**Kick-off: self-driving toy robot**

We need a white, battery-driven toy robot with claw hands for a toy brand that sells online. It drives about by itself, finds its own way out when it meets furniture, and has a lit face, a chest lamp, songs and five keys on its front. Children from three up turn its head and pose its arms by hand.

Volume is 200,000 a year. The brand sells it at €25, so our ex-works cost must stay under €5.50 without cells.

- With arms at rest: at most 240 mm high, 150 mm wide and 110 mm deep. Mass with cells: at most 450 g.
- Supply: 4.5 V from AA cells (IEC LR6, up to 14.5 mm across and 50.5 mm long), about 2 W on average, three hours of play per set.
- At least 0.15 m/s on smooth indoor floors.
- The head turns at least 40 degrees each way. The arms go from hanging to overhead and stay where they are put.
- ASTM F963 applies. The hard case is a 67 N sideways pull on a hand: nothing may come off.
- IEC 62115 applies: the cells are reached only with a tool, and the screw stays with the toy.

Each robot travels alone in a parcel, so nothing may break off when the parcel is dropped. The brand's most common return is a toy that no longer drives because a child held its wheels. Ours must take that every day.

The maker is a toy factory with its own tool room, moulding, blow moulding, stamping, turning, spraying, pad printing, welding and assembly lines. It has steady suppliers for die castings, electronics, motors, springs, rubber, textiles and fasteners.

The designer's answer:

**Getting out of a corner on €5.50**

The drive decides most of the cost, so I start there. Two motors with bumper switches would steer well, but they need a second 18 g motor, a second gear train, a second driver and the sensors. One motor can do both jobs if the wheels sit on a carrier that swivels. A vertical output shaft turns a mitre gear, which turns an equal gear on the wheel axle. While the robot rolls, the grip of both tyres holds the heading. When it is blocked, the tyres skid and the same torque walks the carrier round. No sensor is needed, so this layout wins on price.

The motor is a bought 130 size, about 8,000 rpm under load. Three spur stages of module 0.5, 10:36, 10:36 and 10:37, give 48:1. That is 167 rpm at the axle, and π × 22 mm × 167/60 = 0.19 m/s. A worm would do it in one stage, but typically wastes over half the power, and the cells can't spare that.

The motor takes about 0.25 A, or 1.1 W. I expect 0.42 W at the output, and 0.42 W / 17.5 rad/s = 24 mN·m. The robot weighs about 3.7 N. Rolling drag of a tenth of that, at 11 mm radius, needs 4 mN·m. To skid the carrier round, with 60% of the weight on tyres 12.7 mm off the swivel axis and friction of 0.6, takes at most 2.2 N × 0.6 × 12.7 mm = 17 mN·m, and less while the wheels also spin. So it holds its heading when free and turns when blocked.

A child who holds the wheels must not strip teeth. The last gear therefore runs loose on the output shaft, and a 5 N spring presses it onto six 45-degree ridges of a clutch plate. At 4 mm mean radius that is 20 mN·m without friction; with friction I expect it to slip near 36. The gear lifts 0.6 mm as it slips and has 2.0 mm of room. At 36 mN·m the tooth force is 36 / 9.25 = 3.9 N. The mitre gears bear more: 36 / 4 = 9 N, about 20 MPa at the tooth roots where acetal bears about 60. Wear from daily slipping is to be tested.

The two shafts are stepped. Each inner gear or plate passes the 2.0 mm end freely, then bites on a 2.4 mm seat and stops at a shoulder or collar. At 400,000 shafts a year I cold-head them from C10C steel and knurl the seats, rather than turn away bar. The seven small gear-train mouldings, 1.4 million a year, are acetal. Hobbing that many costs more and still leaves the hubs and ridges to make.

Two free idlers 28 mm behind the swivel axis carry the rear. A skid at the front, 1.2 mm off the floor, catches the nose.

**Cells, shells and the parcel**

Three cells abreast take 44 mm. Laid flat beside the carrier's 44 mm opening they would need 88 mm inside the base. Standing upright in the back of the skirt, they let the base stay 80 mm across outside, which keeps the parcel small. The door hooks under a sill and has one M2.5 screw with a waisted shank that stays in the door. It runs in a brass insert, because a screw driven straight into ABS wears its thread with each change of cells.

Skirt, chest, head, arms and fins are ABS shells, injection moulded in halves with 1.8 mm walls. At 30 s a shot, 200,000 shots are 1,670 hours, and the fins, two to a toy, take 3,330, so one cavity each is enough. A blow-moulded body would be cheaper to tool, but it can't carry the bosses and bearings inside. Thicker walls cost mass: the skirt alone has about 23,000 mm² of skin, so 3 mm instead of 1.8 adds 29 g.

For the parcel, ears, crown, claws and fins all have flanges caught inside the shells; none hangs on glue or a snap. The price is 48 tapping screws, driven from behind, from below, from inside or from the side that faces the body.

**An arm that a child will pull**

The arms are posed by hand, so each shoulder is a plain pivot with friction. A ratchet would click into few positions and wear. I use a rubber ring, 15 × 1.5 mm, squeezed by 0.3 mm in a fork of the front chest shell. I estimate 200 mN·m; a 28 g arm needs 16 even with all its weight taken 60 mm out. The neck has a 17 mm ring of the same kind. The arm's swing ends on the broad fins, not on a small lug.

A 67 N pull sideways at the fingertips, 88 mm from the shoulder axis, puts 5.9 N·m on the shoulder peg. The peg is 15 mm outside with a bore just under 11 mm, a section of 240 mm³, so it sees 25 MPa. ABS bears about 40. That leaves out the peg's corners, rounded by 0.6 mm at the pod and only 0.15 at the flange; they are to be worked out before release, and rounded more if they govern.

The upper arm is 13 mm thick, about as much as lies flush with the shoulder pod's rim. Where it leaves the pod the lever is 61 mm: 4.1 N·m over 206 mm³ is 20 MPa in bending, if its two halves act as one. Because it is split, its root sees more. At 11.2 mm thick I would expect 55 MPa there, too much where ABS bears about 40; the larger section takes a third off that, which leaves 37. A 1.8 mm wall would put it above 45 again, so the wall there is 3.5 mm. The bent elbow adds a twist of 67 N × 36 mm = 2.4 N·m. To stop the halves sliding on each other, the peg's tube runs on into the outer half, and an 8 mm spigot does the same in the elbow.

**Light and sound without wires in the arms**

The peg is hollow, so a lamp on the chest board shines through it to a translucent disc on the shoulder. No wire crosses a shoulder. The see-through pieces, the claws among them, are polycarbonate.

The main board stands in front of the cells. Five wires run up through the waist to the chest board, which feeds the speaker and, through the neck, the eyes. That pair is sleeved and slack, and lugs stop the head at 45 degrees before it is wrung. Eight wires go to the key board, where a silicone mat with carbon pills closes the contacts. Every socket on a board has a different number of ways, so a plug in the wrong place shows at once. A 0.75 A resettable fuse carries the 0.5 A of running. Such a fuse is sure to trip only near 1.5 A, so what it does at 1.3 A, with the motor stalled, is to be tested. A stalled motor must not go on heating inside a toy, so before release it needs a smaller fuse of its own, sure to trip below its share of 1.3 − 0.25 = 1.05 A but not while the clutch slips, at up to 0.25 A × 36/24 = 0.38 A. The rating has to be worked out from the measured slip torque, and for part-used cells, which send less current through a stalled motor.

Assembly goes by units. The drive is stacked and screwed to the floor plate. Panel, keys and key board go into the front skirt; contacts, switch and main board into the rear one. The floor plate and fins are laid in, the leads plugged while the shells lie side by side, and the skirt closed. Head and arms are pushed into the forks of the front chest shell, which hold them while it is open, and the eyes are plugged in. That shell goes on the waist, the last plugs go in, and the rear shell closes it. Service is the same in reverse, with a screwdriver; the drive, with its pressed parts, is changed as one.

**Against the brief**

- Size: met, 218 high, about 134 wide and 95 mm deep, against 240, 150 and 110.
- Mass: met on my estimate of 375 g against 450; to be weighed.
- Speed: met by calculation at 4.5 V, 0.19 m/s against 0.15; it falls as the cells run down. The motor's winding takes about 4.5 V × 0.25/1.05 = 1.1 V of the supply at any speed under this load, so below about 3.75 V, or 1.25 V a cell, the 0.15 is missed, and a faster gear ratio has to be worked out from the cells' measured discharge.
- Supply: 4.5 V met, and cells of the largest size, 14.5 × 50.5 mm, fit: they stand 14.8 mm apart in the bay, with 55.2 mm of length for cell and spring. With everything on it draws 0.5 A, 2.25 W, so the 2 W average is to be tested. Three hours at 2 W is 6 Wh, or 2 Wh a cell. That is about all an alkaline AA gives at this current, so run time is to be tested too. If either falls short, the lamps, which take 0.12 A, must be dimmed.
- Head: missed in one pose. It turns 45 degrees each way, but only about 12 toward an arm raised beside the face. Both are held by friction, so one pushes the other aside and nothing breaks. Does that do for the brand? If not, the forearms must be slimmer and stand further out before release, for which the 150 mm leaves 8 mm a side.
- Arms: the range from hanging to overhead, about 180 degrees, is met with the head straight, as each arm swings through 316; the holding friction is to be tested.
- 67 N pull: to be tested. The upper arm is the weakest place I have worked out. Because it is split, I expect about 27 MPa along it and 37 at its root. ABS bears about 40, so the margin is thin and it may still take a slight set. The root reaches 40 at 67 N × 40/37 = 72 N. If it sets or cracks, the arm's halves must be polycarbonate, which bears about 60. The rest of ASTM F963, drops and sound level included, is to be tested too.
- Battery door: tool and captive screw are designed in; to be tested to IEC 62115.
- Stalled motor: missed. If the gears jam, nothing is sure to stop its heating until it has a fuse of its own.
- Held wheels and dropped parcel: to be tested, the clutch's slip torque first.
- Cost: not costed; that has to be done against the €5.50 before release. One motor, no sensors, no wires in the arms and moulded gears serve it; 48 screws, at 4 s each over three minutes, work against it.

One more limit is mine: the carrier clears the floor by 3.3 mm and the skid by 1.2, so this is no robot for carpet.

The model doesn't have the changes named above yet: it still has the present forearms and gear ratio, and no separate fuse for the motor.

design.py (build123d, millimetres) builds the pieces and their assembly, and ends with product, the parts list, where each made piece names the folder of its shop programs. Its other words: bodies: what moves as one, the first standing still; joins: how the copies of a body hold; joints: a tree, each at 0 in the pose drawn; holds_by: the pair that keeps a setting, or hand, or load; stops: copies that meet at the end of a range; couples: gears, screws, belts and cables; rolls: how it runs on the floor; cables: drawn only; order: each copy with the way it comes from, and how far; show: about six seconds of the product at work; along: threaded on before the wire is fixed; bends: pressed aside as the other moves; yearly: how many are made in a year; spec: the ratings, loads, sizes and flows of such a product; turn: leaves its place by turning; drives: what moves each axis; tolerances: datums, sizes and fits that matter, by piece. Part 1 of 3:

FILE: design.py
"""Smart robot a bump-and-go toy with a lit face, a chest lamp, five keys and arms that are posed by hand."""

import math
from bisect import bisect
from functools import cache
from itertools import accumulate

from build123d import *


# ---------------------------------------------------------------- mouldings and screws
WALL, THIN, DRAFT = 1.8, 1.4, 0.6
SCREW_D, SCREW_SHORT, SCREW_LONG = 2.3, 6, 8  # pan-head tapping screws
PILOT_D, CLEAR_D, BOSS_D = 1.8, 2.6, 4.6
PC_PILOT_D = 2  # polycarbonate cracks round a tighter pilot
WELL_D, WELL_FLOOR, CUP_FLOOR, TUBE_WALL, SPIGOT = 5.2, 1.6, 1.3, 1.3, 1.2
SHAFT_D, RUN_D, GEAR_PLAY, GRIP = 2, 2.2, 0.08, 0.04  # steel shafts; bores of axles; play in the gear train's bores; interference on a smooth pin
KNURL_GRIP, BORE_BAND, CREST_BAND = 0.1, 0.035, 0.015  # interference on a knurl's crests; what its bore and its crests may stray either way
CORD, SQUEEZE, GROOVE_W, GROOVE_LIP, GROOVE_OFF, PIVOT_END = 1.5, 0.3, 1.9, 0.9, 1.45, 3.7  # friction rings; their grooves, from the pivot's flange
FORK_T, FORK_W, FORK_GRIP, FORK_REACH = 1.7, 2, 2.8, 4.5  # the forks that the rings run in

# ---------------------------------------------------------------- axes
EAR_Z, SHOULDER_Z, ARM_X = 186, 147, 49.8
SWIVEL_Y, AXLE_Z = -9, 11
IDLER_X, IDLER_Y, IDLER_D, IDLER_W = 20, 19, 16, 5
NECK_TURN, ARM_BACK, ARM_UP = 45, 6.6, 309  # an arm swings over the top, from its fin to its fin

# ---------------------------------------------------------------- head, from the ears' axis
# forward, half width, up, down, widest at, fullness above and below
HEAD_FRONT = [(0, 31.8, 29.3, 20, 0, 2.25, 2.8), (8, 31.7, 28.5, 19.8, 0.4, 2.25, 2.8), (15, 31.6, 26.3, 19.3, 1, 2.3, 2.8),
              (21, 31.5, 23, 18.4, 1.6, 2.45, 2.8), (24, 31.4, 21.9, 18, 2, 2.6, 2.8), (27.5, 31.3, 21.4, 17.5, 2, 2.65, 2.8)]
HEAD_REAR = [HEAD_FRONT[0], (-8, 31.2, 28.6, 19.7, 0, 2.25, 2.8), (-16, 28.4, 25.6, 18.2, 0, 2.2, 2.6),
             (-23, 22.5, 20, 14.5, 0, 2.1, 2.3), (-28, 13.5, 12, 9, 0, 2, 2), (-30, 4.5, 4, 3.5, 0, 2, 2)]
HEAD_SCREWS, HEAD_JOINT = [(x, y) for x in (-16, 16) for y in (15, -10)], 7
VISOR_HALF, VISOR_HIGH, VISOR_MID, VISOR_FULL = 29, 16.6, 2.2, 2.7
FACE_Z, VISOR_Z, VISOR_CROWN, VISOR_R = 21, 23.1, 27.3, 184
EYE_X, EYE_W, EYE_H, EYE_RIBS = 13.8, 12, 16, 7
VISOR_SCREWS, EYE_BOARD_Z, EYE_BOARD = [(x, VISOR_MID) for x in (-23.5, 23.5)], 13.5, (54, 11)
EAR_X, EAR_R, EAR_OUT, EAR_CAP_R, EAR_TIP = 32.2, 13.2, 34.4, 10.5, 36.8
EAR_NECK_R, EAR_FLANGE_R, EAR_SEAT = 5.8, 8, 30.2
CROWN_Y, CROWN_R, CROWN_TOP, CROWN_NECK_R = 28, 11.3, 32, 7
CROWN_WING, CROWN_WING_W = [(9.8, 27.4), (15, 25.9), (18.8, 24), (18.8, 25.5, 0.6), (15, 27.5, 8), (9.8, 29)], 3
NECK_Z, NECK_LAND, NECK_R, NECK_FLANGE_R, NECK_BORE_R, NECK_LUG_R, NECK_RING = 165, 3.8, 9.6, 12, 6.6, 15, 17
LUG_W, NECK_LUG_W, NECK_STOP_W, NECK_FLANGE_T = 3, 8, 2.2, 2.3  # keys of waist and wrist; the neck's lugs, their stops and its flange

# ---------------------------------------------------------------- chest, from the shoulders' axis
# height, half width, depth, fullness; the two sets meet at the crease
CHEST_UP = [(-1, 35.8, 26, 2.3), (4, 35.7, 24.7, 2.35), (9, 35.2, 22.7, 2.4), (12.4, 32.6, 20.4, 2.4), (15.4, 24.5, 15.8, 2.3), (16.8, 11, 9, 2)]
CHEST_LOW = [(-39, 16.5, 15.6, 2.2), (-34, 18, 16.8, 2.2), (-27, 26, 20, 2.3), (-20, 32.4, 22.6, 2.3), (-13, 35.4, 24.3, 2.3), (-5, 35.7, 25, 2.3), CHEST_UP[0]]
CHEST_SCREWS, CHEST_JOINT = [(x * s, y) for s in (-1, 1) for x, y in ((19, 7), (18.5, -20))], 6
RIDGE = [(3.9, 9.2, 21, 6.2, 27.6), (10, 8, 17, 5.2, 23.4), (14.2, 7, 13, 4.6, 17.6)]  # height, half width and depth of foot and of crest
KEEL = [(-36.6, 10.5, 10, 6.6, 15.8), (-27.8, 9.2, 15, 8.4, 21)]
PANEL_LINE_Y, PANEL_LINE_W, PANEL_LINE_DEPTH, PANEL_LINE_X, PANEL_TAB = -3.6, 0.6, 0.4, (10, 33), (14, 23.5, 3)
SHIELD = [(9.3, -27.5), (9.3, -29.3), (11.4, -29.3), (13.9, -10.2), (8.2, -5.6), (6.3, 3.7, 1.5)]
SHIELD_FACE = [(-31, 23.8), (-10, 28.6), (5, 28.2)]  # height, forward
SHIELD_STUDS, STUD_D = [(0, -1.2), (-5.4, -22.3), (5.4, -22.3)], 7.4
SHIELD_SCREWS = [((0, -1.8), 21.5), ((0, -22), 18.5)]
NOZZLE_Y, NOZZLE_R, NOZZLE_TIP, LAMP_Z = -11.4, 7.3, 31.4, 23.6
SOCKET_R, SOCKET_X, SOCKET_SEAT, SOCKET_BORE = 11.8, 36.3, 32.6, 15.3
CHEST_BOARD, CHEST_BOARD_Z, CHEST_BOARD_SCREWS = (15.5, -22.5, 3.5), 9.6, [(-11.5, -9.5), (11.5, -9.5)]  # half width, lower and upper edge
SHOULDER_LAMP_X, SHOULDER_LAMP_LEG, LAMP_PITCH, LAMP_SPACER_D = 13.5, 3.5, 2.5, 4
WAIST_Z, WAIST_R, WAIST_FLANGE_R, WAIST_BORE_R = 109, 10, 13.2, 8.2
SPEAKER_Y, SPEAKER_D, SPEAKER_Z, SPEAKER_H, SPEAKER_SCREW_X = -9, 28, -18.4, 5, 19.3
PAD_D, PAD_T, PAD_GAP = 10, 1.5, 1  # the foam on the speaker's back, free and squeezed

# ---------------------------------------------------------------- arms, from the shoulder in the seam's plane
POD_OUT = [(19, 0), (18.6, 3.4, 7), (16.8, 6.6, 2.2), (15.4, 6.6)]
POD_IN = [(19, 0), (18.8, -7.2, 14), (16.2, -13.3, 3.5)]
UPPER_ARM, UPPER_ARM_D, UPPER_ARM_AIM, FOREARM_AIM = 34.3, 13, -100, -138
FOREARM = [(0, -1.6), (9.7, -0.6, 1.8), (17.5, 34.5, 5), (14.4, 37.7, 1), (11, 38)]
WRIST, WRIST_R, WRIST_KEY_R, WRIST_FLANGE_R = 38, 10.8, 12.6, 13.6
FOREARM_SCREW, POD_SCREW_R, ARM_JOINT = (23, 5), 12.6, -2  # along and above the forearm's axis
DISC_R, DISC_Z, DISC_TOP = 15.2, 6, 9.6
PEG_D, PEG_BORE, PEG_FLANGE_R, PEG_FLANGE_T, PEG_FILLET = 15, 10.6, 9.3, 2.2, 0.6
POD_RIB, POD_RIB_Z, UPPER_ARM_WALL = 1.3, -4.5, 3.5
ELBOW_SPIGOT_AT, ELBOW_SPIGOT_D, ELBOW_SPIGOT_H = (5, -2), 8, 3.5  # along and above the forearm's axis
ARM_SPIGOT_PLAY, ARM_SPIGOT_LEAD = 0.2, 0.4  # of the spigots in pod and elbow that key an arm's halves to each other
CLAW_R, PALM_R, PALM_Z = 13.7, 10.4, 11
PALM_RIBS, PALM_RIB_PITCH, PALM_RIB_L, PALM_RIB_W, PALM_RIB_H = 3, 4, 9, 1.4, 0.5
FINGER_X, FINGER_Y, FINGER_L, FINGER_D, FINGER_SPLAY = 7.8, 6, 10.5, 5.6, 11

# ---------------------------------------------------------------- skirt, from the floor
HEM_R, HEM_Z = 40, 4
FLANK = [(37.3, 16, 60), (33.4, 47, 250)]
HIP = [(29.3, 97, 14), (26.6, 105.2, 4), (20.6, 106.2), (19.6, 108.4, 1.2)]
SKIRT_SCREWS, SKIRT_JOINT = [(x * s, y) for s in (-1, 1) for x, y in ((28.5, 17), (16, 98))], 7
# along, half depth, thickness, fullness
FIN_OUT = [(0, 5, 2.2, 2), (2.5, 13, 5.4, 2), (8, 18.5, 8.2, 2), (16, 21.5, 9.6, 2.1), (28, 22, 9.7, 2.1), (45, 19.5, 8.8, 2.1),
           (62, 15.5, 7.6, 2.1), (77, 10.8, 5.8, 2.1), (84, 7.4, 4.2, 2), (87, 3.6, 2.2, 2)]
FIN_IN = [(*row[:2], thick, row[3]) for row, thick in zip(FIN_OUT, (2.2, 5.4, 8.4, 10.3, 10.9, 10.9, 10.9, 10, 7, 2.6))]
FIN_FOOT, FIN_LEAN = (50.4, 3), 6.2
FIN_PEGS, FIN_SEAT, FIN_NECK_R, FIN_FLANGE_R, FIN_JOINT = (32, 66), 11.4, 3.9, 5.4, -3
PANEL = [(6.7, 13.4, 3.5), (12.6, 66, 100), (15.2, 91.9, 5.5), (0, 93.9, 40)]
INLAY = [(4.3, 16.6, 1), (9.6, 65, 1.2)]
KEYS_Y, KEY_R, KEY_STEM, KEY_TRAVEL = 79.2, 4.6, (6.7, 7.2), 0.8
KEY_UPPER = [(0.9, 6.2, 0.5), (5.3, 5.3, 5), (6.2, 0.9, 0.5), (10.9, 0.9, 1), (11.8, 10.1, 3), (0.9, 11.1, 1)]
KEY_LOWER = [(0.9, -6.2, 0.5), (5.3, -5.3, 5), (6.2, -0.9, 0.5), (10.7, -0.9, 1), (9.7, -11.8, 2), (0.9, -11.8, 1)]
KEY_FEET, KEY_FOOT_D, PILL_GAP, MAT_VENT = [[(9.6, 1.2), (3.6, 10.6)], [(9.4, -1.2), (3.6, -11.5)]], 1.2, 0.6, 0.2
PILL_D, PILL_T, KEY_RIB_R, KEY_RIB_W, KEY_RIB_L = 2.5, 0.5, 5.2, 1, 3  # carbon pills; the ribs that clock the round key
KEY_BACK, KEY_FLANGE, KEY_BOARD_Z, MAT_T, BOARD_T = 24, 1, 20.4, 0.8, 1.2
KEY_LAMPS, PANEL_LAMP_Y, PANEL_LAMP_Z = [(0, 87.5), (0, 68.5)], 29, 29.4
KEY_SCREWS, PANEL_FOOT_SCREW = [(0, 98), (0, 62.5)], ((0, 10.3), 32)
INLAY_SCREWS, INLAY_PILOT = [((0, 20), 31), ((0, 53), 27)], 5.3
CELL_D, CELL_L, CELL_PITCH, CELL_PLAY = 14.3, 50.3, 14.8, 0.35  # IEC LR6 (AA)
BAY_HALF, BAY_LOW, BAY_HIGH, BAY_FLOOR, BAY_WALL = 22.4, 28.8, 85.4, -7.2, 1.5
CONTACT_T, CONTACT_W, CONTACT_H, TAG_W, TAG_L = 0.4, 11, 11, 3, 4.5
DIMPLE_D, DIMPLE_H, CONTACT_PLAY, CONTACT_BARB = 2.2, 0.6, 0.15, 0.35
DOOR_SCREW, DOOR_SEAT, DOOR_TAB_HALF, DOOR_SILL, DOOR_LEDGE, DOOR_SWING = (0, 89.5), -22.2, 8, 26.5, -29.8, 0.7
CAPTIVE_D, CAPTIVE_PITCH, CAPTIVE_L, CAPTIVE_THREAD, CAPTIVE_WAIST, CAPTIVE_HOLE = 2.5, 0.45, 9, 3.7, 1.8, 2.1  # the door's M2.5 screw stays in it, as IEC 62115 asks
INSERT_D, INSERT_L, INSERT_HOLE = 3.5, 4, 3.2  # heat-set insert M2.5 and the hole that it is melted into
SWITCH_Y, SWITCH_Z, SWITCH_EARS, SWITCH_TRAVEL = 18.5, -28.7, 15, 3  # slide switch of the SS-12F15 size
MAIN_BOARD, MAIN_BOARD_AT, MAIN_BOARD_HOLES = (29, 39), (10.5, 69.5), [(-10.5, -16), (10.5, 14.5)]

# ---------------------------------------------------------------- wiring
PLUG_PITCH, SOCKET_H, PLUG_H, PIN_ROW = 2, 6, 8, 0.55  # JST PH
# Each socket of the main board and of the chest board: its ways, and the middle of its pins. No two on a board are alike.
SOCKETS = {"power": (2, (-10.3, 9.5)), "motor": (3, (-9.5, 3)), "waist": (5, (0.3, 16)), "keys": (8, (3.4, 9.5))}
CHEST_SOCKETS = {"trunk": (5, (-5.5, -18)), "speaker": (2, (7.5, -18)), "eyes": (3, (4, -2))}
PLUG_SIZES = {2: "Small", 3: "Three-way", 5: "Waist", 8: "Key"}
KEY_PADS, PANEL_LAMP_PADS, EYE_PADS = (3, 56), (9.5, 59.6), (0, -3)
SLEEVE_D, SLEEVE_L, PAIR_PITCH = 3.2, 14, 1.6
POWER_WIRE, THIN_WIRE = 1, 0.7  # 26 and 30 AWG, stranded

# ---------------------------------------------------------------- drive
FLOOR_R, FLOOR_FLAT, FLOOR_Z, FLOOR_T, OPENING_R, CARRIER_R = 37.3, 36, 5.3, 1.6, 22, 21
SKID_Y, SKID_R, SKID_CLEAR = -33.6, 8, 1.2
IDLER_AXLE = 60
LEGS, LEG_Z = [(x * s, y) for s in (-1, 1) for x, y in ((23.3, -20), (11, 14.4))], 6.4
WHEEL_D, WHEEL_W, WHEEL_X, RIM_D, TYRE_SHOULDER, TYRE_STRETCH = 22, 6, 9.2, 17, 1, 0.2
BOX_X, BOX_Y, ROOF_Z, COLLAR_D, COLLAR_TOP, CARRIER_SCREW_Y, DISC_LOW = 9, 7.8, 20, 8, 24.2, 10.8, 3.3
BEARING_D, BEARING_LOW, BEARING_TOP = 4.4, 22, 26  # the output shaft's own bearing in the gear case
MODULE, PINION, WHEEL_TEETH, OUTPUT_TEETH, SHIFT, BACKLASH = 0.5, 10, 36, 37, 0.3, 0.06
MITRE_MODULE, MITRE_TEETH, MITRE_TOE, MITRE_BACK = 0.7, 14, 2.9, 7.2
PINION_W, GEAR_W, COMPOUND_L, OUTPUT_W, SPACER_D = 5, 2, 8.6, 2.4, 3.8
OUTPUT_Z, SECOND_Z, FIRST_Z, MOTOR_Z = 30, 29.6, 34.4, 47.5
SECOND_AIM, FIRST_AIM, MOTOR_AIM, MOTOR_TURN = 165, -77, 133, 118
DECK_Z, COVER_T, GEAR_PIN, GEAR_PIN_Z, PIN_ROOM = 23.2, 1.6, 20, 25.8, 0.7  # ISO 2338 pins may be 0.5 longer or shorter
COVER_SCREWS, COVER_PILOT_Z = [(9.6, 0.2), (8.6, -19.2), (-25.5, 2.4)], 36
RAMPS, RAMP_H, CLUTCH_R = 6, 0.6, 5.4
SHAFT_HEAD_Z, HEAD_D, HEAD_H, SPRING_GUIDE_D = 42.6, 4.2, 0.9, 3
SEAT_D, SEAT_CONE, AXLE_COLLAR_D, AXLE_COLLAR_L = 2.4, 0.5, 3.8, 1.2  # the inner seats are thicker than the knurls that their parts pass
HUB_D, BLIND_FLOOR = 6, 0.9  # wheels and the upper mitre gear are pressed on until the shaft's end meets their floor
HOOKS, HOOK_W, HOOK_BARB, HOOK_LEAN, CRADLE_H = [(1, 0), (-1, 4.5)], 4, 0.6, 0.3, 9  # which flat of the motor, and how far along it
HOOK_ROOM = 0.3  # between the motor's end and the barbs
MOTOR_W, MOTOR_FLATS, MOTOR_L, MOTOR_SHAFT = 20, 15, 25, 9.5  # 130-size motor


# ---------------------------------------------------------------- sketches and features

CUT, KEEP = Mode.SUBTRACT, Mode.INTERSECT
STANDING = (Align.CENTER, Align.CENTER, Align.MIN)
FAR = 150
FACING = Plane.XZ  # shells and fittings are drawn from the front: X across, Y up, Z forward
UPRIGHT = Plane(origin=(0, 0, 0), x_dir=(1, 0, 0), z_dir=(0, 1, 0))  # in that frame, the robot's own axis


def polar(radius, angle, about=(0, 0)):
    return about[0] + radius * math.cos(math.radians(angle)), about[1] + radius * math.sin(math.radians(angle))


def both(half):
    """A symmetric outline from the corners of its right half, bottom to top."""
    return [*half, *((-p[0], *p[1:]) for p in reversed(half) if p[0])]


def oblong(x0, x1, y0, y1, r=0):
    return [(x0, y0, r), (x1, y0, r), (x1, y1, r), (x0, y1, r)]


def outline(corners, grow=0.0):
    """A face through corners (x, y) or (x, y, radius), grown all round."""
    spots = [Vector(p[0], p[1]) for p in corners]
    sense = math.copysign(1, sum(a.cross(b).Z for a, b in zip(spots, spots[1:] + spots[:1])))
    ends = []
    for k, spot in enumerate(spots):
        come, go = (spot - spots[k - 1]).normalized(), (spots[(k + 1) % len(spots)] - spot).normalized()
        turn = math.atan2(come.cross(go).Z, come.dot(go))
        out = Vector(come.Y + go.Y, -come.X - go.X).normalized() * sense
        spot += out * (grow / math.cos(turn / 2))
        if len(corners[k]) < 3 or not corners[k][2]:
            ends.append([spot])
            continue
        bulge = math.copysign(1, turn * sense)
        r = max(corners[k][2] + grow * bulge, 0.1)
        leg = r * math.tan(abs(turn) / 2)
        ends.append([spot - come * leg, spot - out * (bulge * r * (1 / math.cos(turn / 2) - 1)), spot + go * leg])
    edges = []
    for here, there in zip(ends, ends[1:] + ends[:1]):
        edges += [Edge.make_three_point_arc(*here)] if len(here) == 3 else []
        edges.append(Edge.make_line(here[-1], there[0]))
    return Face(Wire(edges))


def lathe(half, grow=0.0):
    """The right half of a symmetric outline, grown all round."""
    return (outline(both(half), grow) & outline(oblong(0, FAR, -FAR, FAR))).faces()[0]


def domed(corners, top):
    """A profile from the axis out through its corners, and back over a ball's cap."""
    return Face(Wire([*Wire.make_polygon([(0, top), *corners], close=False).edges(), Edge.make_tangent_arc((0, top), (1, 0), corners[-1])]))


def slope(degrees):
    return math.tan(math.radians(degrees))


def prism(corners, z0, z1, draft=DRAFT, grow=0.0, at=Plane.XY):
    """The outline at z0, drawn to z1; it narrows on the way by the draft, or widens if that is negative."""
    faces = Pos(0, 0, z0) * outline(corners, grow), Pos(0, 0, z1) * outline(corners, grow - abs(z1 - z0) * slope(draft))
    return at * Solid.make_loft([f.outer_wire() for f in faces], ruled=True)


def slab(z0, z1):
    return Solid.make_box(2 * FAR, 2 * FAR, abs(z1 - z0), Plane((-FAR, -FAR, min(z0, z1))))


def turned(profile, at=Plane.XY, side=0):
    """The profile (radius, height) turned about the plane's normal; with a side, only the half that lies on that side of Z = 0."""
    face = profile if isinstance(profile, Face) else outline(profile)
    across = Vector(0, 0, side).cross(at.z_dir) if side else at.x_dir
    drawn = Plane(at.origin, x_dir=across, z_dir=across.cross(at.z_dir)) * face
    return Solid.revolve(drawn, 180 if side else 360, Axis(at.origin, at.z_dir))


def hollow(profile, at, side):
    """A whole turn of the profile, its seam away from the half that it cuts."""
    return turned(profile, Plane(at.origin, x_dir=(0, 0, -side), z_dir=at.z_dir))


def pin(spot, d, z0, z1, draft=DRAFT, at=Plane.XY):
    """A round post or core pin, d across at z0."""
    far = d / 2 - abs(z1 - z0) * slope(draft)
    return at * (Pos(*spot) * turned([(0, z0), (d / 2, z0), (far, z1), (0, z1)]))


def boss(spot, tip, root):
    """A screw boss from its tip to a wall."""
    return pin(spot, BOSS_D, tip, root, -DRAFT)


def pilot(spot, mouth, floor, d=PILOT_D):
    """The pilot hole of a tapping screw, with its lead-in and draft."""
    way, far = math.copysign(1, floor - mouth), d / 2 - abs(floor - mouth) * slope(0.55)
    return Pos(*spot) * turned([(0, mouth - way), (SCREW_D / 2, mouth - way), (SCREW_D / 2, mouth), (d / 2, mouth + 0.3 * way), (far, floor), (0, floor)])


def wall_at(room, spot):
    """How far forward the room reaches at this spot."""
    return max(point.Z for point, _ in room.find_intersection_points(Axis((*spot, 0), (0, 0, 1))))


def well(spot, face, wall):
    """The tube of a screw well, from the face that meets the boss to a wall; a spigot ring stands round the boss."""
    way = math.copysign(1, wall - face)
    return pin(spot, WELL_D + 2 * TUBE_WALL, face - way * SPIGOT, wall, -DRAFT)


def well_bore(spot, face, out):
    way, wide = math.copysign(1, out - face), WELL_D / 2
    seat, flare = face + way * WELL_FLOOR, abs(out - face) * slope(DRAFT)
    lip = face - way * (SPIGOT + 0.5)
    return Pos(*spot) * turned([(0, lip), (BOSS_D / 2 + 0.3, lip), (BOSS_D / 2 + 0.1, face), (CLEAR_D / 2, face), (CLEAR_D / 2, seat), (wide, seat),
                                (wide + flare, out), (0, out)])


def ring(inner, outer, z0, z1):
    return [(inner, z0), (outer, z0), (outer, z1), (inner, z1)]


def pivot_end(bore, flange):
    """The profile of a pivot from its end up to its flange: a low lip, which a friction ring of that bore is rolled over, and the ring's groove."""
    r, lip, end = bore / 2, bore / 2 + GROOVE_LIP, flange - PIVOT_END
    low, high = flange - GROOVE_OFF - GROOVE_W / 2, flange - GROOVE_OFF + GROOVE_W / 2
    return [(0, end - 0.15), (lip - 0.4, end), (lip, end + 0.4), (lip, low), (r, low + 0.05), (r, high - 0.05), (lip, high), (lip, flange - 0.05)]


# ---------------------------------------------------------------- lofted bodies


def bow(half, high, power, lean):
    """Half a superellipse over its width: a spline through points, with set end directions. power 2 is an ellipse, 3 is full; it leans in by the draft."""
    turns = [k * math.pi / 400 for k in range(401)]
    rise = [math.sin(t) ** (2 / power) if 0 < k < 400 else 0 for k, t in enumerate(turns)]
    fine = [Vector((half - lean * r) * math.copysign(abs(math.cos(t)) ** (2 / power), math.cos(t)), high * r) for t, r in zip(turns, rise)]
    run = [0, *accumulate((b - a).length for a, b in zip(fine, fine[1:]))]
    spots = [(bisect(run, s := run[-1] * k / 12) - 1, s) for k in range(1, 12)]
    points = [fine[0], *(fine[i] + (fine[i + 1] - fine[i]) * ((s - run[i]) / (run[i + 1] - run[i])) for i, s in spots), fine[-1]]
    ways = [Vector(-lean, way * high).normalized() * (run[-1] / 12) for way in (1, -1)]
    return Edge.make_spline(points, ways, parameters=list(range(13)), scale=False)


def oval(half, below, above, mid=0.0, power=2.0, lower_power=None):
    """A closed section, widest at mid."""
    return Pos(0, mid) * Wire([bow(half, above - mid, power, 0), bow(half, below - mid, lower_power or power, 0)])


def even(rows, count):
    """Rows at even steps, on curves that pass through the given ones and never overshoot them."""
    steps = [math.hypot(b[0] - a[0], max(abs(v - u) for u, v in zip(a[1:], b[1:]))) for a, b in zip(rows, rows[1:])]
    rates = [[(v - u) / h for u, v in zip(a, b)] for a, b, h in zip(rows, rows[1:], steps)]
    slopes = [rates[0], *([2 * p * q / (p + q) if p * q > 0 else 0 for p, q in zip(a, b)] for a, b in zip(rates, rates[1:])), rates[-1]]
    out = []
    for i in range(count):
        s, k = i * sum(steps) / (count - 1), 0
        while k < len(steps) - 1 and s > steps[k]:
            s, k = s - steps[k], k + 1
        t, h = s / steps[k], steps[k]
        out.append([(1 + 2 * t) * (1 - t) ** 2 * a + t * (1 - t) ** 2 * h * p + t * t * (3 - 2 * t) * b + t * t * (t - 1) * h * q for a, b, p,
                    q in zip(rows[k], rows[k + 1], slopes[k], slopes[k + 1])])
    return out


def inset(rows, wall, sizes):
    """The rows of the surface that lies one wall further in; so many sizes follow the station in each row."""
    out = []
    for k, row in enumerate(rows):
        a, b = rows[max(k - 1, 0)], rows[min(k + 1, len(rows) - 1)]
        rates = [(b[i] - a[i]) / (b[0] - a[0]) for i in range(1, sizes + 1)]
        shift = wall * sum(s / math.hypot(1, s) for s in rates) / sizes
        out.append([row[0] + shift, *(v + s * shift - wall * math.hypot(1, s) for v, s in zip(row[1:], rates)), *row[sizes + 1:]])
    return out


def half_body(rows, side, wall=0.0, count=18):
    """Half a body along Y through rows (y, half width, depth, fullness), on one side of Z = 0. With a wall: the room inside, which reaches past the parting."""
    rows, past, wires = inset(even(rows, count), wall, 2), 0.6 * bool(wall), []
    for k, (y, half, deep, power) in enumerate(rows):
        a, b = rows[max(k - 1, 0)], rows[min(k + 1, count - 1)]
        lean = min(slope(1.2) * deep * min(round(math.hypot(1, (b[1] - a[1]) / (b[0] - a[0])), 2), 4), 0.5 * half)
        arch = Wire([bow(half, side * (deep + past), power, lean), Edge.make_line((-half, 0), (half, 0))])
        wires.append(Pos(0, y, -side * past) * Rot(90, 0, 0) * arch)
    return Solid.make_loft(wires)


def cup_body(rows, wall=0.0, count=14):
    """A body along Z through rows (z, half width, up, down, widest at, fullness above, below); with a wall it reaches past its first row."""
    rows = inset(even(rows, count), wall, 3)
    if wall:
        rows[0][0] -= math.copysign(0.8, rows[1][0] - rows[0][0])
    return Solid.make_loft([Pos(0, 0, z) * oval(half, -down, up, mid, above, below) for z, half, up, down, mid, above, below in rows])


# ---------------------------------------------------------------- head

BACK_Y = NECK_Z - EAR_Z  # where the head bears on the chest


def flank_axis(way, height=0.0):
    return Plane(origin=(0, height, 0), x_dir=(0, 1, 0), z_dir=(way, 0, 0))


def head_rows(side):
    return HEAD_FRONT if side > 0 else HEAD_REAR


def visor_shape(z, grow=0.0):
    return Pos(0, 0, z) * oval(VISOR_HALF + grow, VISOR_MID - VISOR_HIGH - grow, VISOR_MID + VISOR_HIGH + grow, VISOR_MID, VISOR_FULL)


def visor_prism(z0, z1, grow=0.0, draft=1.0):
    return Solid.make_loft([visor_shape(z0, grow), visor_shape(z1, grow - abs(z1 - z0) * slope(draft))], ruled=True)


def head_room(side, wall=WALL):
    """The inside of a head shell: flat under the crown, and closed by the face wall."""
    level = CROWN_Y - wall
    room = cup_body(head_rows(side), wall) - hollow([(0, level + 0.3), (16, level - 0.25), (16, 40), (0, 40)], UPRIGHT, side)
    return room & slab(-FAR, FACE_Z - wall)


def head_shell(side):
    """What the two head shells share: ear pads, crown seat, and half of the neck."""
    foot = BACK_Y - NECK_LAND - 0.1
    under = foot - NECK_FLANGE_T
    neck = [*pivot_end(NECK_RING, under), (NECK_FLANGE_R, under + 0.05), (NECK_FLANGE_R, foot - 0.1), (NECK_R, foot), (NECK_R, BACK_Y + 0.05),
            (NECK_FLANGE_R, BACK_Y + 0.15), (NECK_FLANGE_R, BACK_Y + 4), (0, BACK_Y + 4)]
    with BuildPart() as shell:
        add(cup_body(head_rows(side)))
        if side > 0:
            fillet(shell.faces().sort_by(Axis.Z)[-1].edges(), 1)
        add([turned([(0, 24), (EAR_R - 0.2, 24), (EAR_R - 0.2, EAR_X - 0.3), (0, EAR_X + 0.15)], flank_axis(way), side) for way in (-1, 1)])
        add(turned(neck, UPRIGHT, side))
        add(prism(oblong(-NECK_LUG_R, NECK_LUG_R, under + 0.1, foot - 0.4), 0, side * NECK_LUG_W / 2))
        add(hollow([(0, CROWN_Y + 0.2), (16, CROWN_Y - 0.35), (16, 40), (0, 40)], UPRIGHT, side), mode=CUT)
        add(head_room(side), mode=CUT)
        seat = [(0, 20), (EAR_FLANGE_R + 0.4, 20), (EAR_FLANGE_R + 0.4, EAR_SEAT), (EAR_NECK_R + 0.15, EAR_SEAT + 0.1), (EAR_NECK_R + 0.15, 40), (0, 40)]
        add([hollow(seat, flank_axis(way), side) for way in (-1, 1)], mode=CUT)
        add([hollow(ring(0, NECK_BORE_R, -40, -10), UPRIGHT, side), hollow(ring(0, CROWN_NECK_R + 0.15, 20, 40), UPRIGHT, side)], mode=CUT)
        reach = CROWN_WING[2][0] + 0.2
        add(prism(oblong(-reach, reach, 21, 40), -side, side * (CROWN_WING_W / 2 + 0.1), 0), mode=CUT)
    return shell.part


def make_head_front():
    back = FACE_Z - WALL
    with BuildPart() as part:
        add(head_shell(1))
        add(visor_prism(FACE_Z, 29, draft=-1), mode=CUT)
        add([boss(spot, HEAD_JOINT, back + 0.5) for spot in HEAD_SCREWS])
        add([pin(spot, BOSS_D + 0.4 + 2 * TUBE_WALL, EYE_BOARD_Z, back + 0.5, -DRAFT) for spot in VISOR_SCREWS])
        add([pilot(spot, HEAD_JOINT, back) for spot in HEAD_SCREWS], mode=CUT)
        add([pin(spot, BOSS_D + 0.4, EYE_BOARD_Z - 1, FACE_Z + 1, -DRAFT) for spot in VISOR_SCREWS], mode=CUT)
        with Locations(*[(x, VISOR_MID, FACE_Z - 1) for x in (-EYE_X, EYE_X)]):
            Cylinder(4.5, 4, mode=CUT)  # the eye lamps shine through
    return part.part


def make_head_rear():
    with BuildPart() as part:
        add(head_shell(-1))
        within = head_room(-1, WALL / 2) + slab(0, FAR)
        add([well(spot, HEAD_JOINT, -32) & within for spot in HEAD_SCREWS])
        add([well_bore(spot, HEAD_JOINT, -34) for spot in HEAD_SCREWS], mode=CUT)
    return part.part


def visor_ball(inside=0.0):
    return Solid.make_sphere(VISOR_R - inside, Plane((0, VISOR_MID, VISOR_CROWN - VISOR_R), x_dir=(0, 0, -1), z_dir=(1, 0, 0)))


def eye(z, grow=0.0, x=0.0):
    return Pos(x, VISOR_MID, z) * Face(Wire([Edge.make_ellipse(EYE_W / 2 + grow, EYE_H / 2 + grow)]))


def eye_prisms(z0, z1, grow):
    return [Solid.make_loft([eye(z0, grow, x).outer_wire(), eye(z1, grow - (z1 - z0) * slope(1), x).outer_wire()], ruled=True) for x in (-EYE_X, EYE_X)]


def make_visor():
    """A dark, domed pane; the eyes lie flush in it."""
    with BuildPart() as part:
        add(visor_prism(VISOR_Z, 30, -0.1))
        add(visor_ball(), mode=KEEP)
        add(visor_prism(VISOR_Z - 1, 30, -0.1 - THIN) & visor_ball(THIN), mode=CUT)
        add([boss(spot, EYE_BOARD_Z, 28) & visor_ball(THIN / 2) for spot in VISOR_SCREWS])
        add([pilot(spot, EYE_BOARD_Z, VISOR_Z + 0.5, PC_PILOT_D) for spot in VISOR_SCREWS] + eye_prisms(FACE_Z, 30, 0.2), mode=CUT)
    return part.part


def make_eye_mask():
    with BuildPart() as part:
        add(visor_prism(FACE_Z, VISOR_Z, -0.2))
        add(visor_prism(FACE_Z - 1, FACE_Z + 1, -0.2 - THIN), mode=CUT)
        add(eye_prisms(FACE_Z, 30, 0.2), mode=CUT)
        add([pin(spot, BOSS_D + 0.5, FACE_Z, VISOR_Z + 1, 0) for spot in VISOR_SCREWS], mode=CUT)
    return part.part


def make_eye_diffuser():
    """Two hollow ovals on one plate, ribbed across to spread the lamps' light."""
    half, pitch = EYE_X + EYE_W / 2 + 1, EYE_H / (EYE_RIBS + 1)
    with BuildPart() as part:
        extrude(Pos(0, VISOR_MID, FACE_Z) * outline(oblong(-half, half, -EYE_H / 2 - 1.5, EYE_H / 2 + 1.5, 5)), 1, dir=(0, 0, 1))
        add([lens & visor_ball() for lens in eye_prisms(FACE_Z + 0.5, 30, 0.05)])
        add([room & visor_ball(1.6) for room in eye_prisms(FACE_Z - 1, 30, -1.1)], mode=CUT)
        with BuildSketch(Plane.YZ.offset(-half)) as flutes:
            with Locations((VISOR_MID, VISOR_CROWN)), GridLocations(pitch, 1, EYE_RIBS, 1):
                Rectangle(0.6, 5)
        add([Solid.extrude(f, (2 * half, 0, 0)) - visor_ball(0.3) for f in flutes.faces()], mode=CUT)
    return part.part


def board_blank(corners, holes):
    with BuildPart() as part:
        with BuildSketch():
            add(outline(corners))
            with Locations(*holes):
                Circle(CLEAR_D / 2, mode=CUT)
        extrude(amount=BOARD_T, dir=(0, 0, 1))
    return part.part


EYE_BOARD_SHAPE = oblong(-EYE_BOARD[0] / 2, EYE_BOARD[0] / 2, -EYE_BOARD[1] / 2, EYE_BOARD[1] / 2, 2)
EYE_BOARD_HOLES = [(x, 0) for x, _ in VISOR_SCREWS]


def make_eye_board():
    return board_blank(EYE_BOARD_SHAPE, EYE_BOARD_HOLES)


def make_crown():
    """Drawn about Z, from its seat."""
    under, bore, top = -WALL - 0.1, CROWN_NECK_R - 1.5, CROWN_TOP - CROWN_Y
    body = [(0, under - 1.4), (CROWN_NECK_R + 2.2, under - 1.4), (CROWN_NECK_R + 2.2, under - 0.1), (CROWN_NECK_R, under), (CROWN_NECK_R, 0.1), (CROWN_R, 0.25),
            (CROWN_R, 1.1)]
    with BuildPart() as part:
        add(turned(domed(body, top)))
        for way in (-1, 1):
            extrude(Plane.XZ * outline([(way * p[0], p[1] - CROWN_Y, *p[2:]) for p in CROWN_WING]), CROWN_WING_W / 2, both=True)
        add(turned(domed([(0, under - 2), (bore, under - 2), (bore - 0.1, top - 2.6)], top - WALL)), mode=CUT)
    return part.part


EAR_STEP = EAR_OUT - THIN


def make_ear_ring():
    with BuildPart() as part:
        revolve(Plane.XZ * outline([(EAR_R - 1.5, EAR_X - 0.2), (EAR_R, EAR_X - 0.2), (EAR_R - 0.1, EAR_OUT, 1.2), (EAR_FLANGE_R + 0.3, EAR_OUT),
                                    (EAR_FLANGE_R + 0.3, EAR_STEP), (EAR_R - 1.6, EAR_STEP)]), Axis.Z)
    return part.part


def make_ear_cap():
    # The cap falls away toward its rim by a millimetre, so that the raised forearm passes
    shoulder = EAR_FLANGE_R + 0.2
    body = [(0, EAR_SEAT - 1.4), (EAR_FLANGE_R, EAR_SEAT - 1.4), (EAR_FLANGE_R, EAR_SEAT - 0.1), (EAR_NECK_R, EAR_SEAT), (EAR_NECK_R, EAR_STEP),
            (shoulder, EAR_STEP + 0.1),
            (shoulder, EAR_OUT + 0.05), (EAR_CAP_R, EAR_OUT + 0.1), (EAR_CAP_R, EAR_OUT + 1.1)]
    with BuildPart() as part:
        add(turned(domed(body, EAR_TIP)))
        add(pin((0, 0), 2 * (EAR_NECK_R - THIN), EAR_SEAT - 2, EAR_TIP - WALL), mode=CUT)
    return part.part


# ---------------------------------------------------------------- chest

TOP_Y, WAIST_Y = NECK_Z - SHOULDER_Z, WAIST_Z - SHOULDER_Z
PEG_SEAT_X = SOCKET_SEAT - 0.15  # the face of a shoulder's flange
SHOULDER_RING_X, NECK_RING_Y = PEG_SEAT_X - PEG_FLANGE_T - GROOVE_OFF, TOP_Y - NECK_LAND - 0.1 - NECK_FLANGE_T - GROOVE_OFF


@cache
def chest_skin(side):
    return half_body(CHEST_UP, side, count=10) + half_body(CHEST_LOW, side, count=12)


def chest_room(side, wall=WALL):
    """The inside of a chest shell, with flat seats at the neck, the waist and the shoulders."""
    ceiling, floor, seat = TOP_Y - NECK_LAND + WALL - wall, WAIST_Y + 0.1 + wall, SOCKET_SEAT + WALL - wall
    between = hollow([(0, floor - 0.35), (45, floor + 1.2), (45, ceiling - 1.2), (0, ceiling + 0.35)], UPRIGHT, side)
    across = hollow([(0, -seat - 0.2), (50, 1.5 - seat), (50, seat - 1.5), (0, seat + 0.2)], flank_axis(1), side)
    return half_body(CHEST_LOW + CHEST_UP[1:], side, wall, 20) & between & across


def crest(rows):
    """A raised band down the middle of the chest."""
    return Solid.make_loft([Wire.make_polygon([(-foot, y, low), (foot, y, low), (top, y, high), (-top, y, high)]) for y, foot, low, top, high in rows])


def cup(spot, face, wall):
    """A tube that takes another piece's boss from outside; the screw comes from inside."""
    return pin(spot, BOSS_D + 0.4 + 2 * TUBE_WALL, face - CUP_FLOOR, wall, -DRAFT)


def cup_bore(spot, face, out):
    return pin(spot, BOSS_D + 0.3, face, out, -DRAFT) + pin(spot, CLEAR_D, face - CUP_FLOOR - 1, face + 1, 0)


def rib(x0, x1, y0, y1, tip, root):
    return prism(oblong(min(x0, x1), max(x0, x1), min(y0, y1), max(y0, y1)), tip, root, -DRAFT)


def ring_bearing(side, bore):
    """The rib that a friction ring runs in, about the Y axis. In front it is a fork whose flared prongs reach past the seam and grip the ring,
    so that head and arms stay in the open shell and no ring lies in a seam; behind it is a tongue that shuts the fork."""
    r = bore / 2 + CORD - SQUEEZE
    half, tip = (r + FORK_W, -FORK_REACH) if side > 0 else (0.75 * r, -0.6 * r)
    prong = [(r, 0), (r + 0.04, -side * FORK_GRIP), (r + 0.9, -side * (FORK_REACH + 0.2))]
    slot = Wire([Edge.make_three_point_arc((-r, 0), (0, side * r), (r, 0)), *Wire.make_polygon(both(prong), close=False).edges()])
    return rib(-half, half, -FORK_T / 2, FORK_T / 2, tip, side * 25) - Solid.extrude(Plane.XZ.offset(FORK_T) * Face(slot), (0, 2 * FORK_T, 0))


def chest_shell(side):
    """What the two chest shells share: shoulder sockets, the neck's eye and stops, the bearings of the friction rings, and the waist's eye."""
    socket = [(0, 24), (SOCKET_R, 24), (SOCKET_R, SOCKET_SEAT + 0.2), (SOCKET_R - 1.2, SOCKET_X - 0.15, 0.8), (0, SOCKET_X + 0.2)]
    stop_x, stop_z = polar(NECK_LUG_R - 0.5, NECK_TURN, polar(NECK_LUG_W / 2, NECK_TURN + 90))
    r, seat_r = SOCKET_BORE / 2, PEG_FLANGE_R + 0.5
    eye_bore = [(0, 26), (seat_r, 26), (seat_r, SOCKET_SEAT - 0.05), (r, SOCKET_SEAT + 0.03), (r, SOCKET_X - 0.5), (r + 0.6, SOCKET_X + 0.1), (0, SOCKET_X + 1)]
    with BuildPart() as shell:
        add(chest_skin(side))
        add([turned(socket, flank_axis(way), side) for way in (-1, 1)])
        add(turned([(0, 10), (NECK_FLANGE_R + 1.4, 10), (NECK_FLANGE_R + 1.4, TOP_Y - 0.15, 0.6), (0, TOP_Y + 0.35)], UPRIGHT, side))
        if side > 0:
            add([crest(RIDGE), crest(KEEL)])
        add(hollow([(0, -50), (25, -50), (25, WAIST_Y + 0.6), (0, WAIST_Y - 0.25)], UPRIGHT, side), mode=CUT)
        add(chest_room(side), mode=CUT)
        add([hollow(eye_bore, flank_axis(way), side) for way in (-1, 1)], mode=CUT)
        add([hollow(ring(0, NECK_R + 0.2, 10, 25), UPRIGHT, side), hollow(ring(0, WAIST_R + 0.15, -45, -30), UPRIGHT, side)], mode=CUT)
        ribs = [rib(way * (stop_x - NECK_STOP_W), way * stop_x, NECK_RING_Y, TOP_Y, side * stop_z, side * 25) for way in (-1, 1)]
        ribs += [Pos(way * SHOULDER_RING_X, 0) * Rot(0, 0, 90) * ring_bearing(side, PEG_D) for way in (-1, 1)]
        ribs.append(Pos(0, NECK_RING_Y) * ring_bearing(side, NECK_RING))
        within = chest_room(side, WALL / 3) + prism(oblong(-31, 31, -11.5, 12), side * 0.5, -side * FAR, 0)
        for piece in ribs:
            add(piece & within)
        add(prism(oblong(-WAIST_FLANGE_R + 0.5, WAIST_FLANGE_R - 0.5, -45, -33), -side, side * (LUG_W / 2 + 0.1), 0), mode=CUT)
    return shell.part


def panel_lines():
    """The engraved line under the crease, with its tab, on each side of the shield."""
    (start, end), (left, right, drop) = PANEL_LINE_X, PANEL_TAB
    tab = [(left, PANEL_LINE_Y), (left + 1.2, PANEL_LINE_Y - drop), (right - 1.2, PANEL_LINE_Y - drop), (right, PANEL_LINE_Y)]
    line = outline(oblong(start, end, PANEL_LINE_Y - PANEL_LINE_W / 2, PANEL_LINE_Y + PANEL_LINE_W / 2)) + (outline(tab, PANEL_LINE_W / 2 - 0.01) - outline(tab,
        -PANEL_LINE_W / 2))
    right_hand = Solid.extrude(Pos(0, 0, 5) * line.faces()[0], (0, 0, 25)) - Pos(0, 0, -PANEL_LINE_DEPTH) * chest_skin(1)
    return [right_hand, right_hand.mirror(Plane.YZ)]


def make_chest_front():
    within, room = chest_room(1, WALL / 2), chest_room(1)
    with BuildPart() as part:
        add(chest_shell(1))
        add([boss(spot, CHEST_JOINT, 28) & within for spot in CHEST_SCREWS])
        add([cup(spot, face, 28) & within for spot, face in SHIELD_SCREWS])
        add([boss(spot, CHEST_BOARD_Z, 28) & within for spot in CHEST_BOARD_SCREWS])
        add([pilot(spot, CHEST_JOINT, wall_at(room, spot) - 0.6) for spot in CHEST_SCREWS], mode=CUT)
        add([cup_bore(spot, face, 30) for spot, face in SHIELD_SCREWS], mode=CUT)
        add([pilot(spot, CHEST_BOARD_Z, wall_at(room, spot) - 0.6) for spot in CHEST_BOARD_SCREWS], mode=CUT)
        add(pin((0, NOZZLE_Y), 8, 15, 30, 0), mode=CUT)  # the chest lamp comes through from inside
        add(panel_lines(), mode=CUT)
    return part.part


SPEAKER_SCREWS = [(x, SPEAKER_Y) for x in (-SPEAKER_SCREW_X, SPEAKER_SCREW_X)]
CLAMP_Z = SPEAKER_Z + SPEAKER_H + PAD_GAP
SOUND_HOLES = [(0, SPEAKER_Y), *(polar(r, 360 * k / n, (0, SPEAKER_Y)) for r, n in ((4.6, 6), (9.2, 12)) for k in range(n))]


def make_chest_rear():
    within, r, clamp = chest_room(-1, WALL / 2) + slab(0, FAR), SPEAKER_D / 2, CLAMP_Z
    seat = [(r - 1.2, -28), (r + 1.7, -28), (r + 1.5, SPEAKER_Z + 2.8), (r + 0.3, SPEAKER_Z + 2.8), (r + 0.15, SPEAKER_Z), (r - 1.05, SPEAKER_Z)]
    with BuildPart() as part:
        add(chest_shell(-1))
        add([well(spot, CHEST_JOINT, -28) & within for spot in CHEST_SCREWS])
        add((Pos(0, SPEAKER_Y) * turned(seat)) & within)
        add([boss(spot, clamp, -28) & within for spot in SPEAKER_SCREWS])
        add([well_bore(spot, CHEST_JOINT, -30) for spot in CHEST_SCREWS], mode=CUT)
        add([pilot(spot, clamp, clamp - 7) for spot in SPEAKER_SCREWS], mode=CUT)
        add([pin(spot, 2, -19, -28, 0) for spot in SOUND_HOLES], mode=CUT)
    return part.part


def behind_shield_face(depth):
    corners = [(y, z - depth) for y, z in SHIELD_FACE]
    return Solid.extrude(Plane.YZ.offset(-20) * outline([(corners[0][0], 0), *corners, (corners[-1][0], 0)]), (40, 0, 0))


SHIELD_INSIDE = both([(10.2, -26.2), (12.4, -10.8), (6.9, -6.4), (5.1, 2.4)])


def make_shield():
    face, lamp = SHIELD_FACE[1][1], (0, NOZZLE_Y)
    nozzle = [(0, face - 4), (NOZZLE_R + 0.1, face - 4), (NOZZLE_R, face + 0.2), (NOZZLE_R - 2.2, NOZZLE_TIP, 3), (0, NOZZLE_TIP)]
    with BuildPart() as part:
        add(prism(both(SHIELD), 14, 32))
        add(behind_shield_face(0), mode=KEEP)
        add([pin(spot, STUD_D, 22, 32, 3) & behind_shield_face(-0.6) for spot in SHIELD_STUDS])
        add(prism(SHIELD_INSIDE, 13, 32) & behind_shield_face(THIN), mode=CUT)
        add(Pos(0, 0, 0.1) * chest_skin(1), mode=CUT)
        add([Pos(*lamp) * turned(nozzle) - behind_shield_face(THIN / 2), pin(lamp, 7.5, LAMP_Z + 1.2, face, -DRAFT)])
        add([boss(spot, seat, 32) & behind_shield_face(THIN / 2) for spot, seat in SHIELD_SCREWS])
        add([pilot(spot, seat, seat + 5.3) for spot, seat in SHIELD_SCREWS], mode=CUT)
        add(Pos(*lamp) * turned([(0, LAMP_Z + 1.1), (3, LAMP_Z + 1.1), (2.6, LAMP_Z + 1.7), (2.6, NOZZLE_TIP - 1.5), (3.2, NOZZLE_TIP + 0.1),
                                 (0, NOZZLE_TIP + 0.1)]), mode=CUT)  # takes a 5 mm LED
    return part.part


def make_speaker():
    r = SPEAKER_D / 2
    with BuildPart() as part:
        revolve(Plane.XZ * outline([(0, 1.2), (r - 2, 0.4), (r - 2, 0), (r, 0), (r, 2.2), (8, 3), (7, 3), (7, SPEAKER_H), (0, SPEAKER_H)]), Axis.Z)
        with Locations((-2.5, -10.5, 2.8), (2.5, -10.5, 2.8)):
            Box(2.4, 2.4, 1.2)  # solder pads
    return part.part


def make_speaker_pad():
    with BuildPart() as part:
        Cylinder(PAD_D / 2, PAD_T, align=STANDING)
    return part.part


def make_speaker_clamp():
    with BuildPart() as part:
        with BuildSketch():
            SlotCenterToCenter(2 * SPEAKER_SCREW_X, 7)
            Circle(6)
            with GridLocations(2 * SPEAKER_SCREW_X, 1, 2, 1):
                Circle(CLEAR_D / 2, mode=CUT)
        extrude(amount=WALL)
    return part.part


def make_led(d, legs=4):
    """A leaded lamp of 3 or 5 mm, its flange on Z = 0."""
    high = {3: 5.2, 5: 8.6}[d]
    with BuildPart() as part:
        Cylinder(d / 2 + 0.4, 1, align=STANDING)
        Cylinder(d / 2, high - d / 2, align=STANDING)
        with Locations((0, 0, high - d / 2)):
            Sphere(d / 2, arc_size1=0, align=STANDING)
        with Locations((0, 0, -legs / 2)), GridLocations(LAMP_PITCH, 1, 2, 1):
            Box(0.5, 0.5, legs)
    return part.part


def make_chest_lamp():
    """Its spacer stands on the chest board."""
    with BuildPart() as part:
        add(make_led(5))
        add(pin((0, 0), LAMP_SPACER_D, 0, CHEST_BOARD_Z - LAMP_Z, 0))
    return part.part


def make_shoulder_lamp():
    """Its legs turn toward +Y and stand in the chest board, so that it lies on the shoulders' axis."""
    with BuildPart() as part:
        add(make_led(3, SHOULDER_LAMP_LEG + 0.25))
        with Locations((0, 0, -SHOULDER_LAMP_LEG)), GridLocations(LAMP_PITCH, 1, 2, 1):
            Box(0.5, CHEST_BOARD_Z - BOARD_T, 0.5, align=(Align.CENTER, Align.MIN, Align.CENTER))
    return part.part


CHEST_BOARD_SHAPE = oblong(-CHEST_BOARD[0], *CHEST_BOARD, 1.5)


def make_chest_board():
    return board_blank(CHEST_BOARD_SHAPE, CHEST_BOARD_SCREWS)


def make_sleeve():
    with BuildPart() as part:
        Cylinder(SLEEVE_D / 2, SLEEVE_L)
        Hole(SLEEVE_D / 2 - 0.4)
    return part.part


def make_friction_ring(bore):
    with BuildPart() as part:
        Torus((bore + CORD) / 2, CORD / 2)
    return part.part


# ---------------------------------------------------------------- arms

ELBOW, PEG_ROOT = polar(UPPER_ARM, UPPER_ARM_AIM), POD_IN[-1][1]
PEG_SEAT = PEG_SEAT_X - ARM_X
PEG_END = PEG_SEAT - PEG_FLANGE_T - PIVOT_END

def limb_axis(start, aim):
    return Plane((*start, 0), x_dir=(0, 0, 1), z_dir=(*polar(1, aim), 0))


UPPER_AXIS, FOREARM_AXIS = limb_axis((0, 0), UPPER_ARM_AIM), limb_axis(ELBOW, FOREARM_AIM)
WRIST_SCREW, ELBOW_SPIGOT = (polar(above, FOREARM_AIM - 90, polar(along, FOREARM_AIM, ELBOW)) for along, above in (FOREARM_SCREW, ELBOW_SPIGOT_AT))
POD_SCREWS = [(0, -POD_SCREW_R), (0, POD_SCREW_R)]


def pod_profile(side):
    """The shoulder pod's section from the seam to the axis, with a seat for the disc on the outer half."""
    if side > 0:
        return [*POD_OUT, (DISC_R + 0.1, DISC_Z), (0, DISC_Z)]
    return [*POD_IN[:-1], (POD_IN[-1][0], PEG_ROOT + 0.2, POD_IN[-1][2]), (0, PEG_ROOT - 0.2)]


def arm_room(side, wall=WALL):
    pod = [(POD_OUT[0][0] + 0.1, -side * (wall + 0.6)), *([POD_OUT[1], (POD_OUT[2][0] + 0.3, DISC_Z, 2.2)] if side > 0 else POD_IN[1:])]
    fore = [p[:2] for p in FOREARM[1:3]]
    front = [(fore[1][0] + 0.4, WRIST - 0.25), (0, WRIST + 0.35)]
    return turned(lathe(pod, -wall)).fuse(hollow(ring(0, UPPER_ARM_D / 2 - wall * UPPER_ARM_WALL / WALL, 10, UPPER_ARM + 4), UPPER_AXIS, side),
                                          hollow(lathe([FOREARM[0][:2], fore[0], (fore[1][0] - 0.4, fore[1][1] - 1.8), (FOREARM[3][0] + 1, WRIST - 0.2),
                                                        front[1]], -wall), FOREARM_AXIS, side))


def arm_shell(side):
    """Half of pod, upper arm and forearm, with the wrist's keyed eye."""
    with BuildPart() as shell:
        add(turned([(0, 0), *pod_profile(side)], Plane.XY.rotated((0, 0, 80))))
        add(turned(ring(0, UPPER_ARM_D / 2, DISC_R + 0.4, UPPER_ARM + 5), UPPER_AXIS, side))  # clear of the disc, and well into the forearm
        add(turned([*FOREARM, (0, WRIST + 0.4)], FOREARM_AXIS, side))
        add(arm_room(side), mode=CUT)
        add(hollow(ring(0, WRIST_R + 0.15, WRIST - 4, WRIST + 2), FOREARM_AXIS, side), mode=CUT)
        add(prism(oblong(-LUG_W / 2 - 0.1, LUG_W / 2 + 0.1, -WRIST_KEY_R - 0.1, WRIST_KEY_R + 0.1), WRIST - 3, WRIST + 2, 0, at=FOREARM_AXIS), mode=CUT)
    return shell.part


def elbow_post(side):
    """From the seam to the forearm's wall, and joined to its back."""
    return pin(ELBOW_SPIGOT, ELBOW_SPIGOT_D + ARM_SPIGOT_PLAY + 2 * TUBE_WALL, 0, side * 20, -DRAFT) & arm_room(side, WALL / 2)


def spigot_tip(d, top):
    """The profile of a spigot's end, with its lead-in."""
    return [(d / 2, top - ARM_SPIGOT_LEAD), (d / 2 - ARM_SPIGOT_LEAD, top), (0, top)]


def spigot_hole(spot, d, mouth, end):
    """The hole for a spigot that is d across, with its lead-in."""
    r, lead = (d + ARM_SPIGOT_PLAY) / 2, ARM_SPIGOT_LEAD
    return Pos(*spot) * turned([(0, mouth), (r + lead, mouth), (r, mouth + lead), (r - (end - mouth) * slope(DRAFT), end), (0, end)])


@cache
def make_left_arm_outer():
    with BuildPart() as part:
        add(arm_shell(1))
        add(elbow_post(1))
        add(spigot_hole(ELBOW_SPIGOT, ELBOW_SPIGOT_D, 0, 20) & arm_room(1), mode=CUT)
        add(boss(WRIST_SCREW, ARM_JOINT, 20) & arm_room(1, WALL / 2))
        add(pilot(WRIST_SCREW, ARM_JOINT, wall_at(arm_room(1), WRIST_SCREW) - 0.3), mode=CUT)
        add([pin(spot, BOSS_D + 0.5, 3, 10, 0) for spot in POD_SCREWS], mode=CUT)
        add(spigot_hole((0, 0), PEG_D, DISC_Z - WALL, 10), mode=CUT)  # the shoulder lamp shines through this spigot to the disc
    return part.part


@cache
def make_left_arm_inner():
    """Its flanged peg is a wide tube, which takes the shoulder lamp's light into the pod; six ribs tie it to the pod's wall.
    The tube runs on into the outer half, as does a spigot in the elbow, so that the halves of the upper arm can't slide on each other."""
    r, under = PEG_D / 2, PEG_SEAT - PEG_FLANGE_T
    peg = [*pivot_end(PEG_D, under), (PEG_FLANGE_R, under), (PEG_FLANGE_R, PEG_SEAT - 0.05), (r, PEG_SEAT, 0.15), (r, PEG_ROOT - 0.02, PEG_FILLET),
           (r + 1, PEG_ROOT + 0.03), (r + 1, PEG_ROOT + 1), (r + 0.2, PEG_ROOT + 1), *spigot_tip(PEG_D, DISC_Z + ARM_SPIGOT_LEAD)]
    screws, within = [WRIST_SCREW, *POD_SCREWS], arm_room(-1, WALL / 2)
    with BuildPart() as part:
        add(arm_shell(-1))
        add(turned(peg))
        add([well(spot, ARM_JOINT, -20) & within for spot in screws])
        for turn, thick in ((-30, POD_RIB), (30, POD_RIB), (90, 2 * POD_RIB)):
            add(Rot(0, 0, turn) * rib(-20, 20, -thick / 2, thick / 2, POD_RIB_Z, -20) & within)
        add([well_bore(spot, ARM_JOINT, -22) for spot in screws], mode=CUT)
        add(pin((0, 0), PEG_BORE, PEG_END - 1, DISC_TOP, -DRAFT), mode=CUT)
        tip = ELBOW_SPIGOT_D - 2 * (ELBOW_SPIGOT_H - ARM_SPIGOT_LEAD) * slope(DRAFT)
        add([elbow_post(-1), Pos(*ELBOW_SPIGOT) * turned([(0, 0), (ELBOW_SPIGOT_D / 2, 0), *spigot_tip(tip, ELBOW_SPIGOT_H)])])
        add(pin(ELBOW_SPIGOT, ELBOW_SPIGOT_D - 2 * TUBE_WALL, ELBOW_SPIGOT_H, -20) & arm_room(-1), mode=CUT)
    return part.part


def mirrored(piece, about):
    with BuildPart() as part:
        add(piece.mirror(about))
    return part.part


def make_right_arm_outer():
    return mirrored(make_left_arm_outer(), Plane.XY)


def make_right_arm_inner():
    return mirrored(make_left_arm_inner(), Plane.XY)


def make_shoulder_disc():
    with BuildPart() as part:
        add(turned(domed([(0, DISC_Z), (DISC_R, DISC_Z), (DISC_R - 0.1, DISC_Z + 1.8)], DISC_TOP)))
        add(turned(domed([(0, DISC_Z - 1), (DISC_R - 1.6, DISC_Z - 1), (DISC_R - 1.6, DISC_Z + 0.7)], DISC_TOP - THIN)), mode=CUT)
        add([boss(spot, ARM_JOINT, DISC_Z + 1.5) for spot in POD_SCREWS])
        add([pilot(spot, ARM_JOINT, DISC_Z + 0.5, PC_PILOT_D) for spot in POD_SCREWS], mode=CUT)
    return part.part


def finger_axes():
    lean = slope(FINGER_SPLAY)
    return [Plane((a * FINGER_X, b * FINGER_Y, PALM_Z - 1), z_dir=(a * lean, b * lean, 1)) for a in (-1, 1) for b in (-1, 1)]
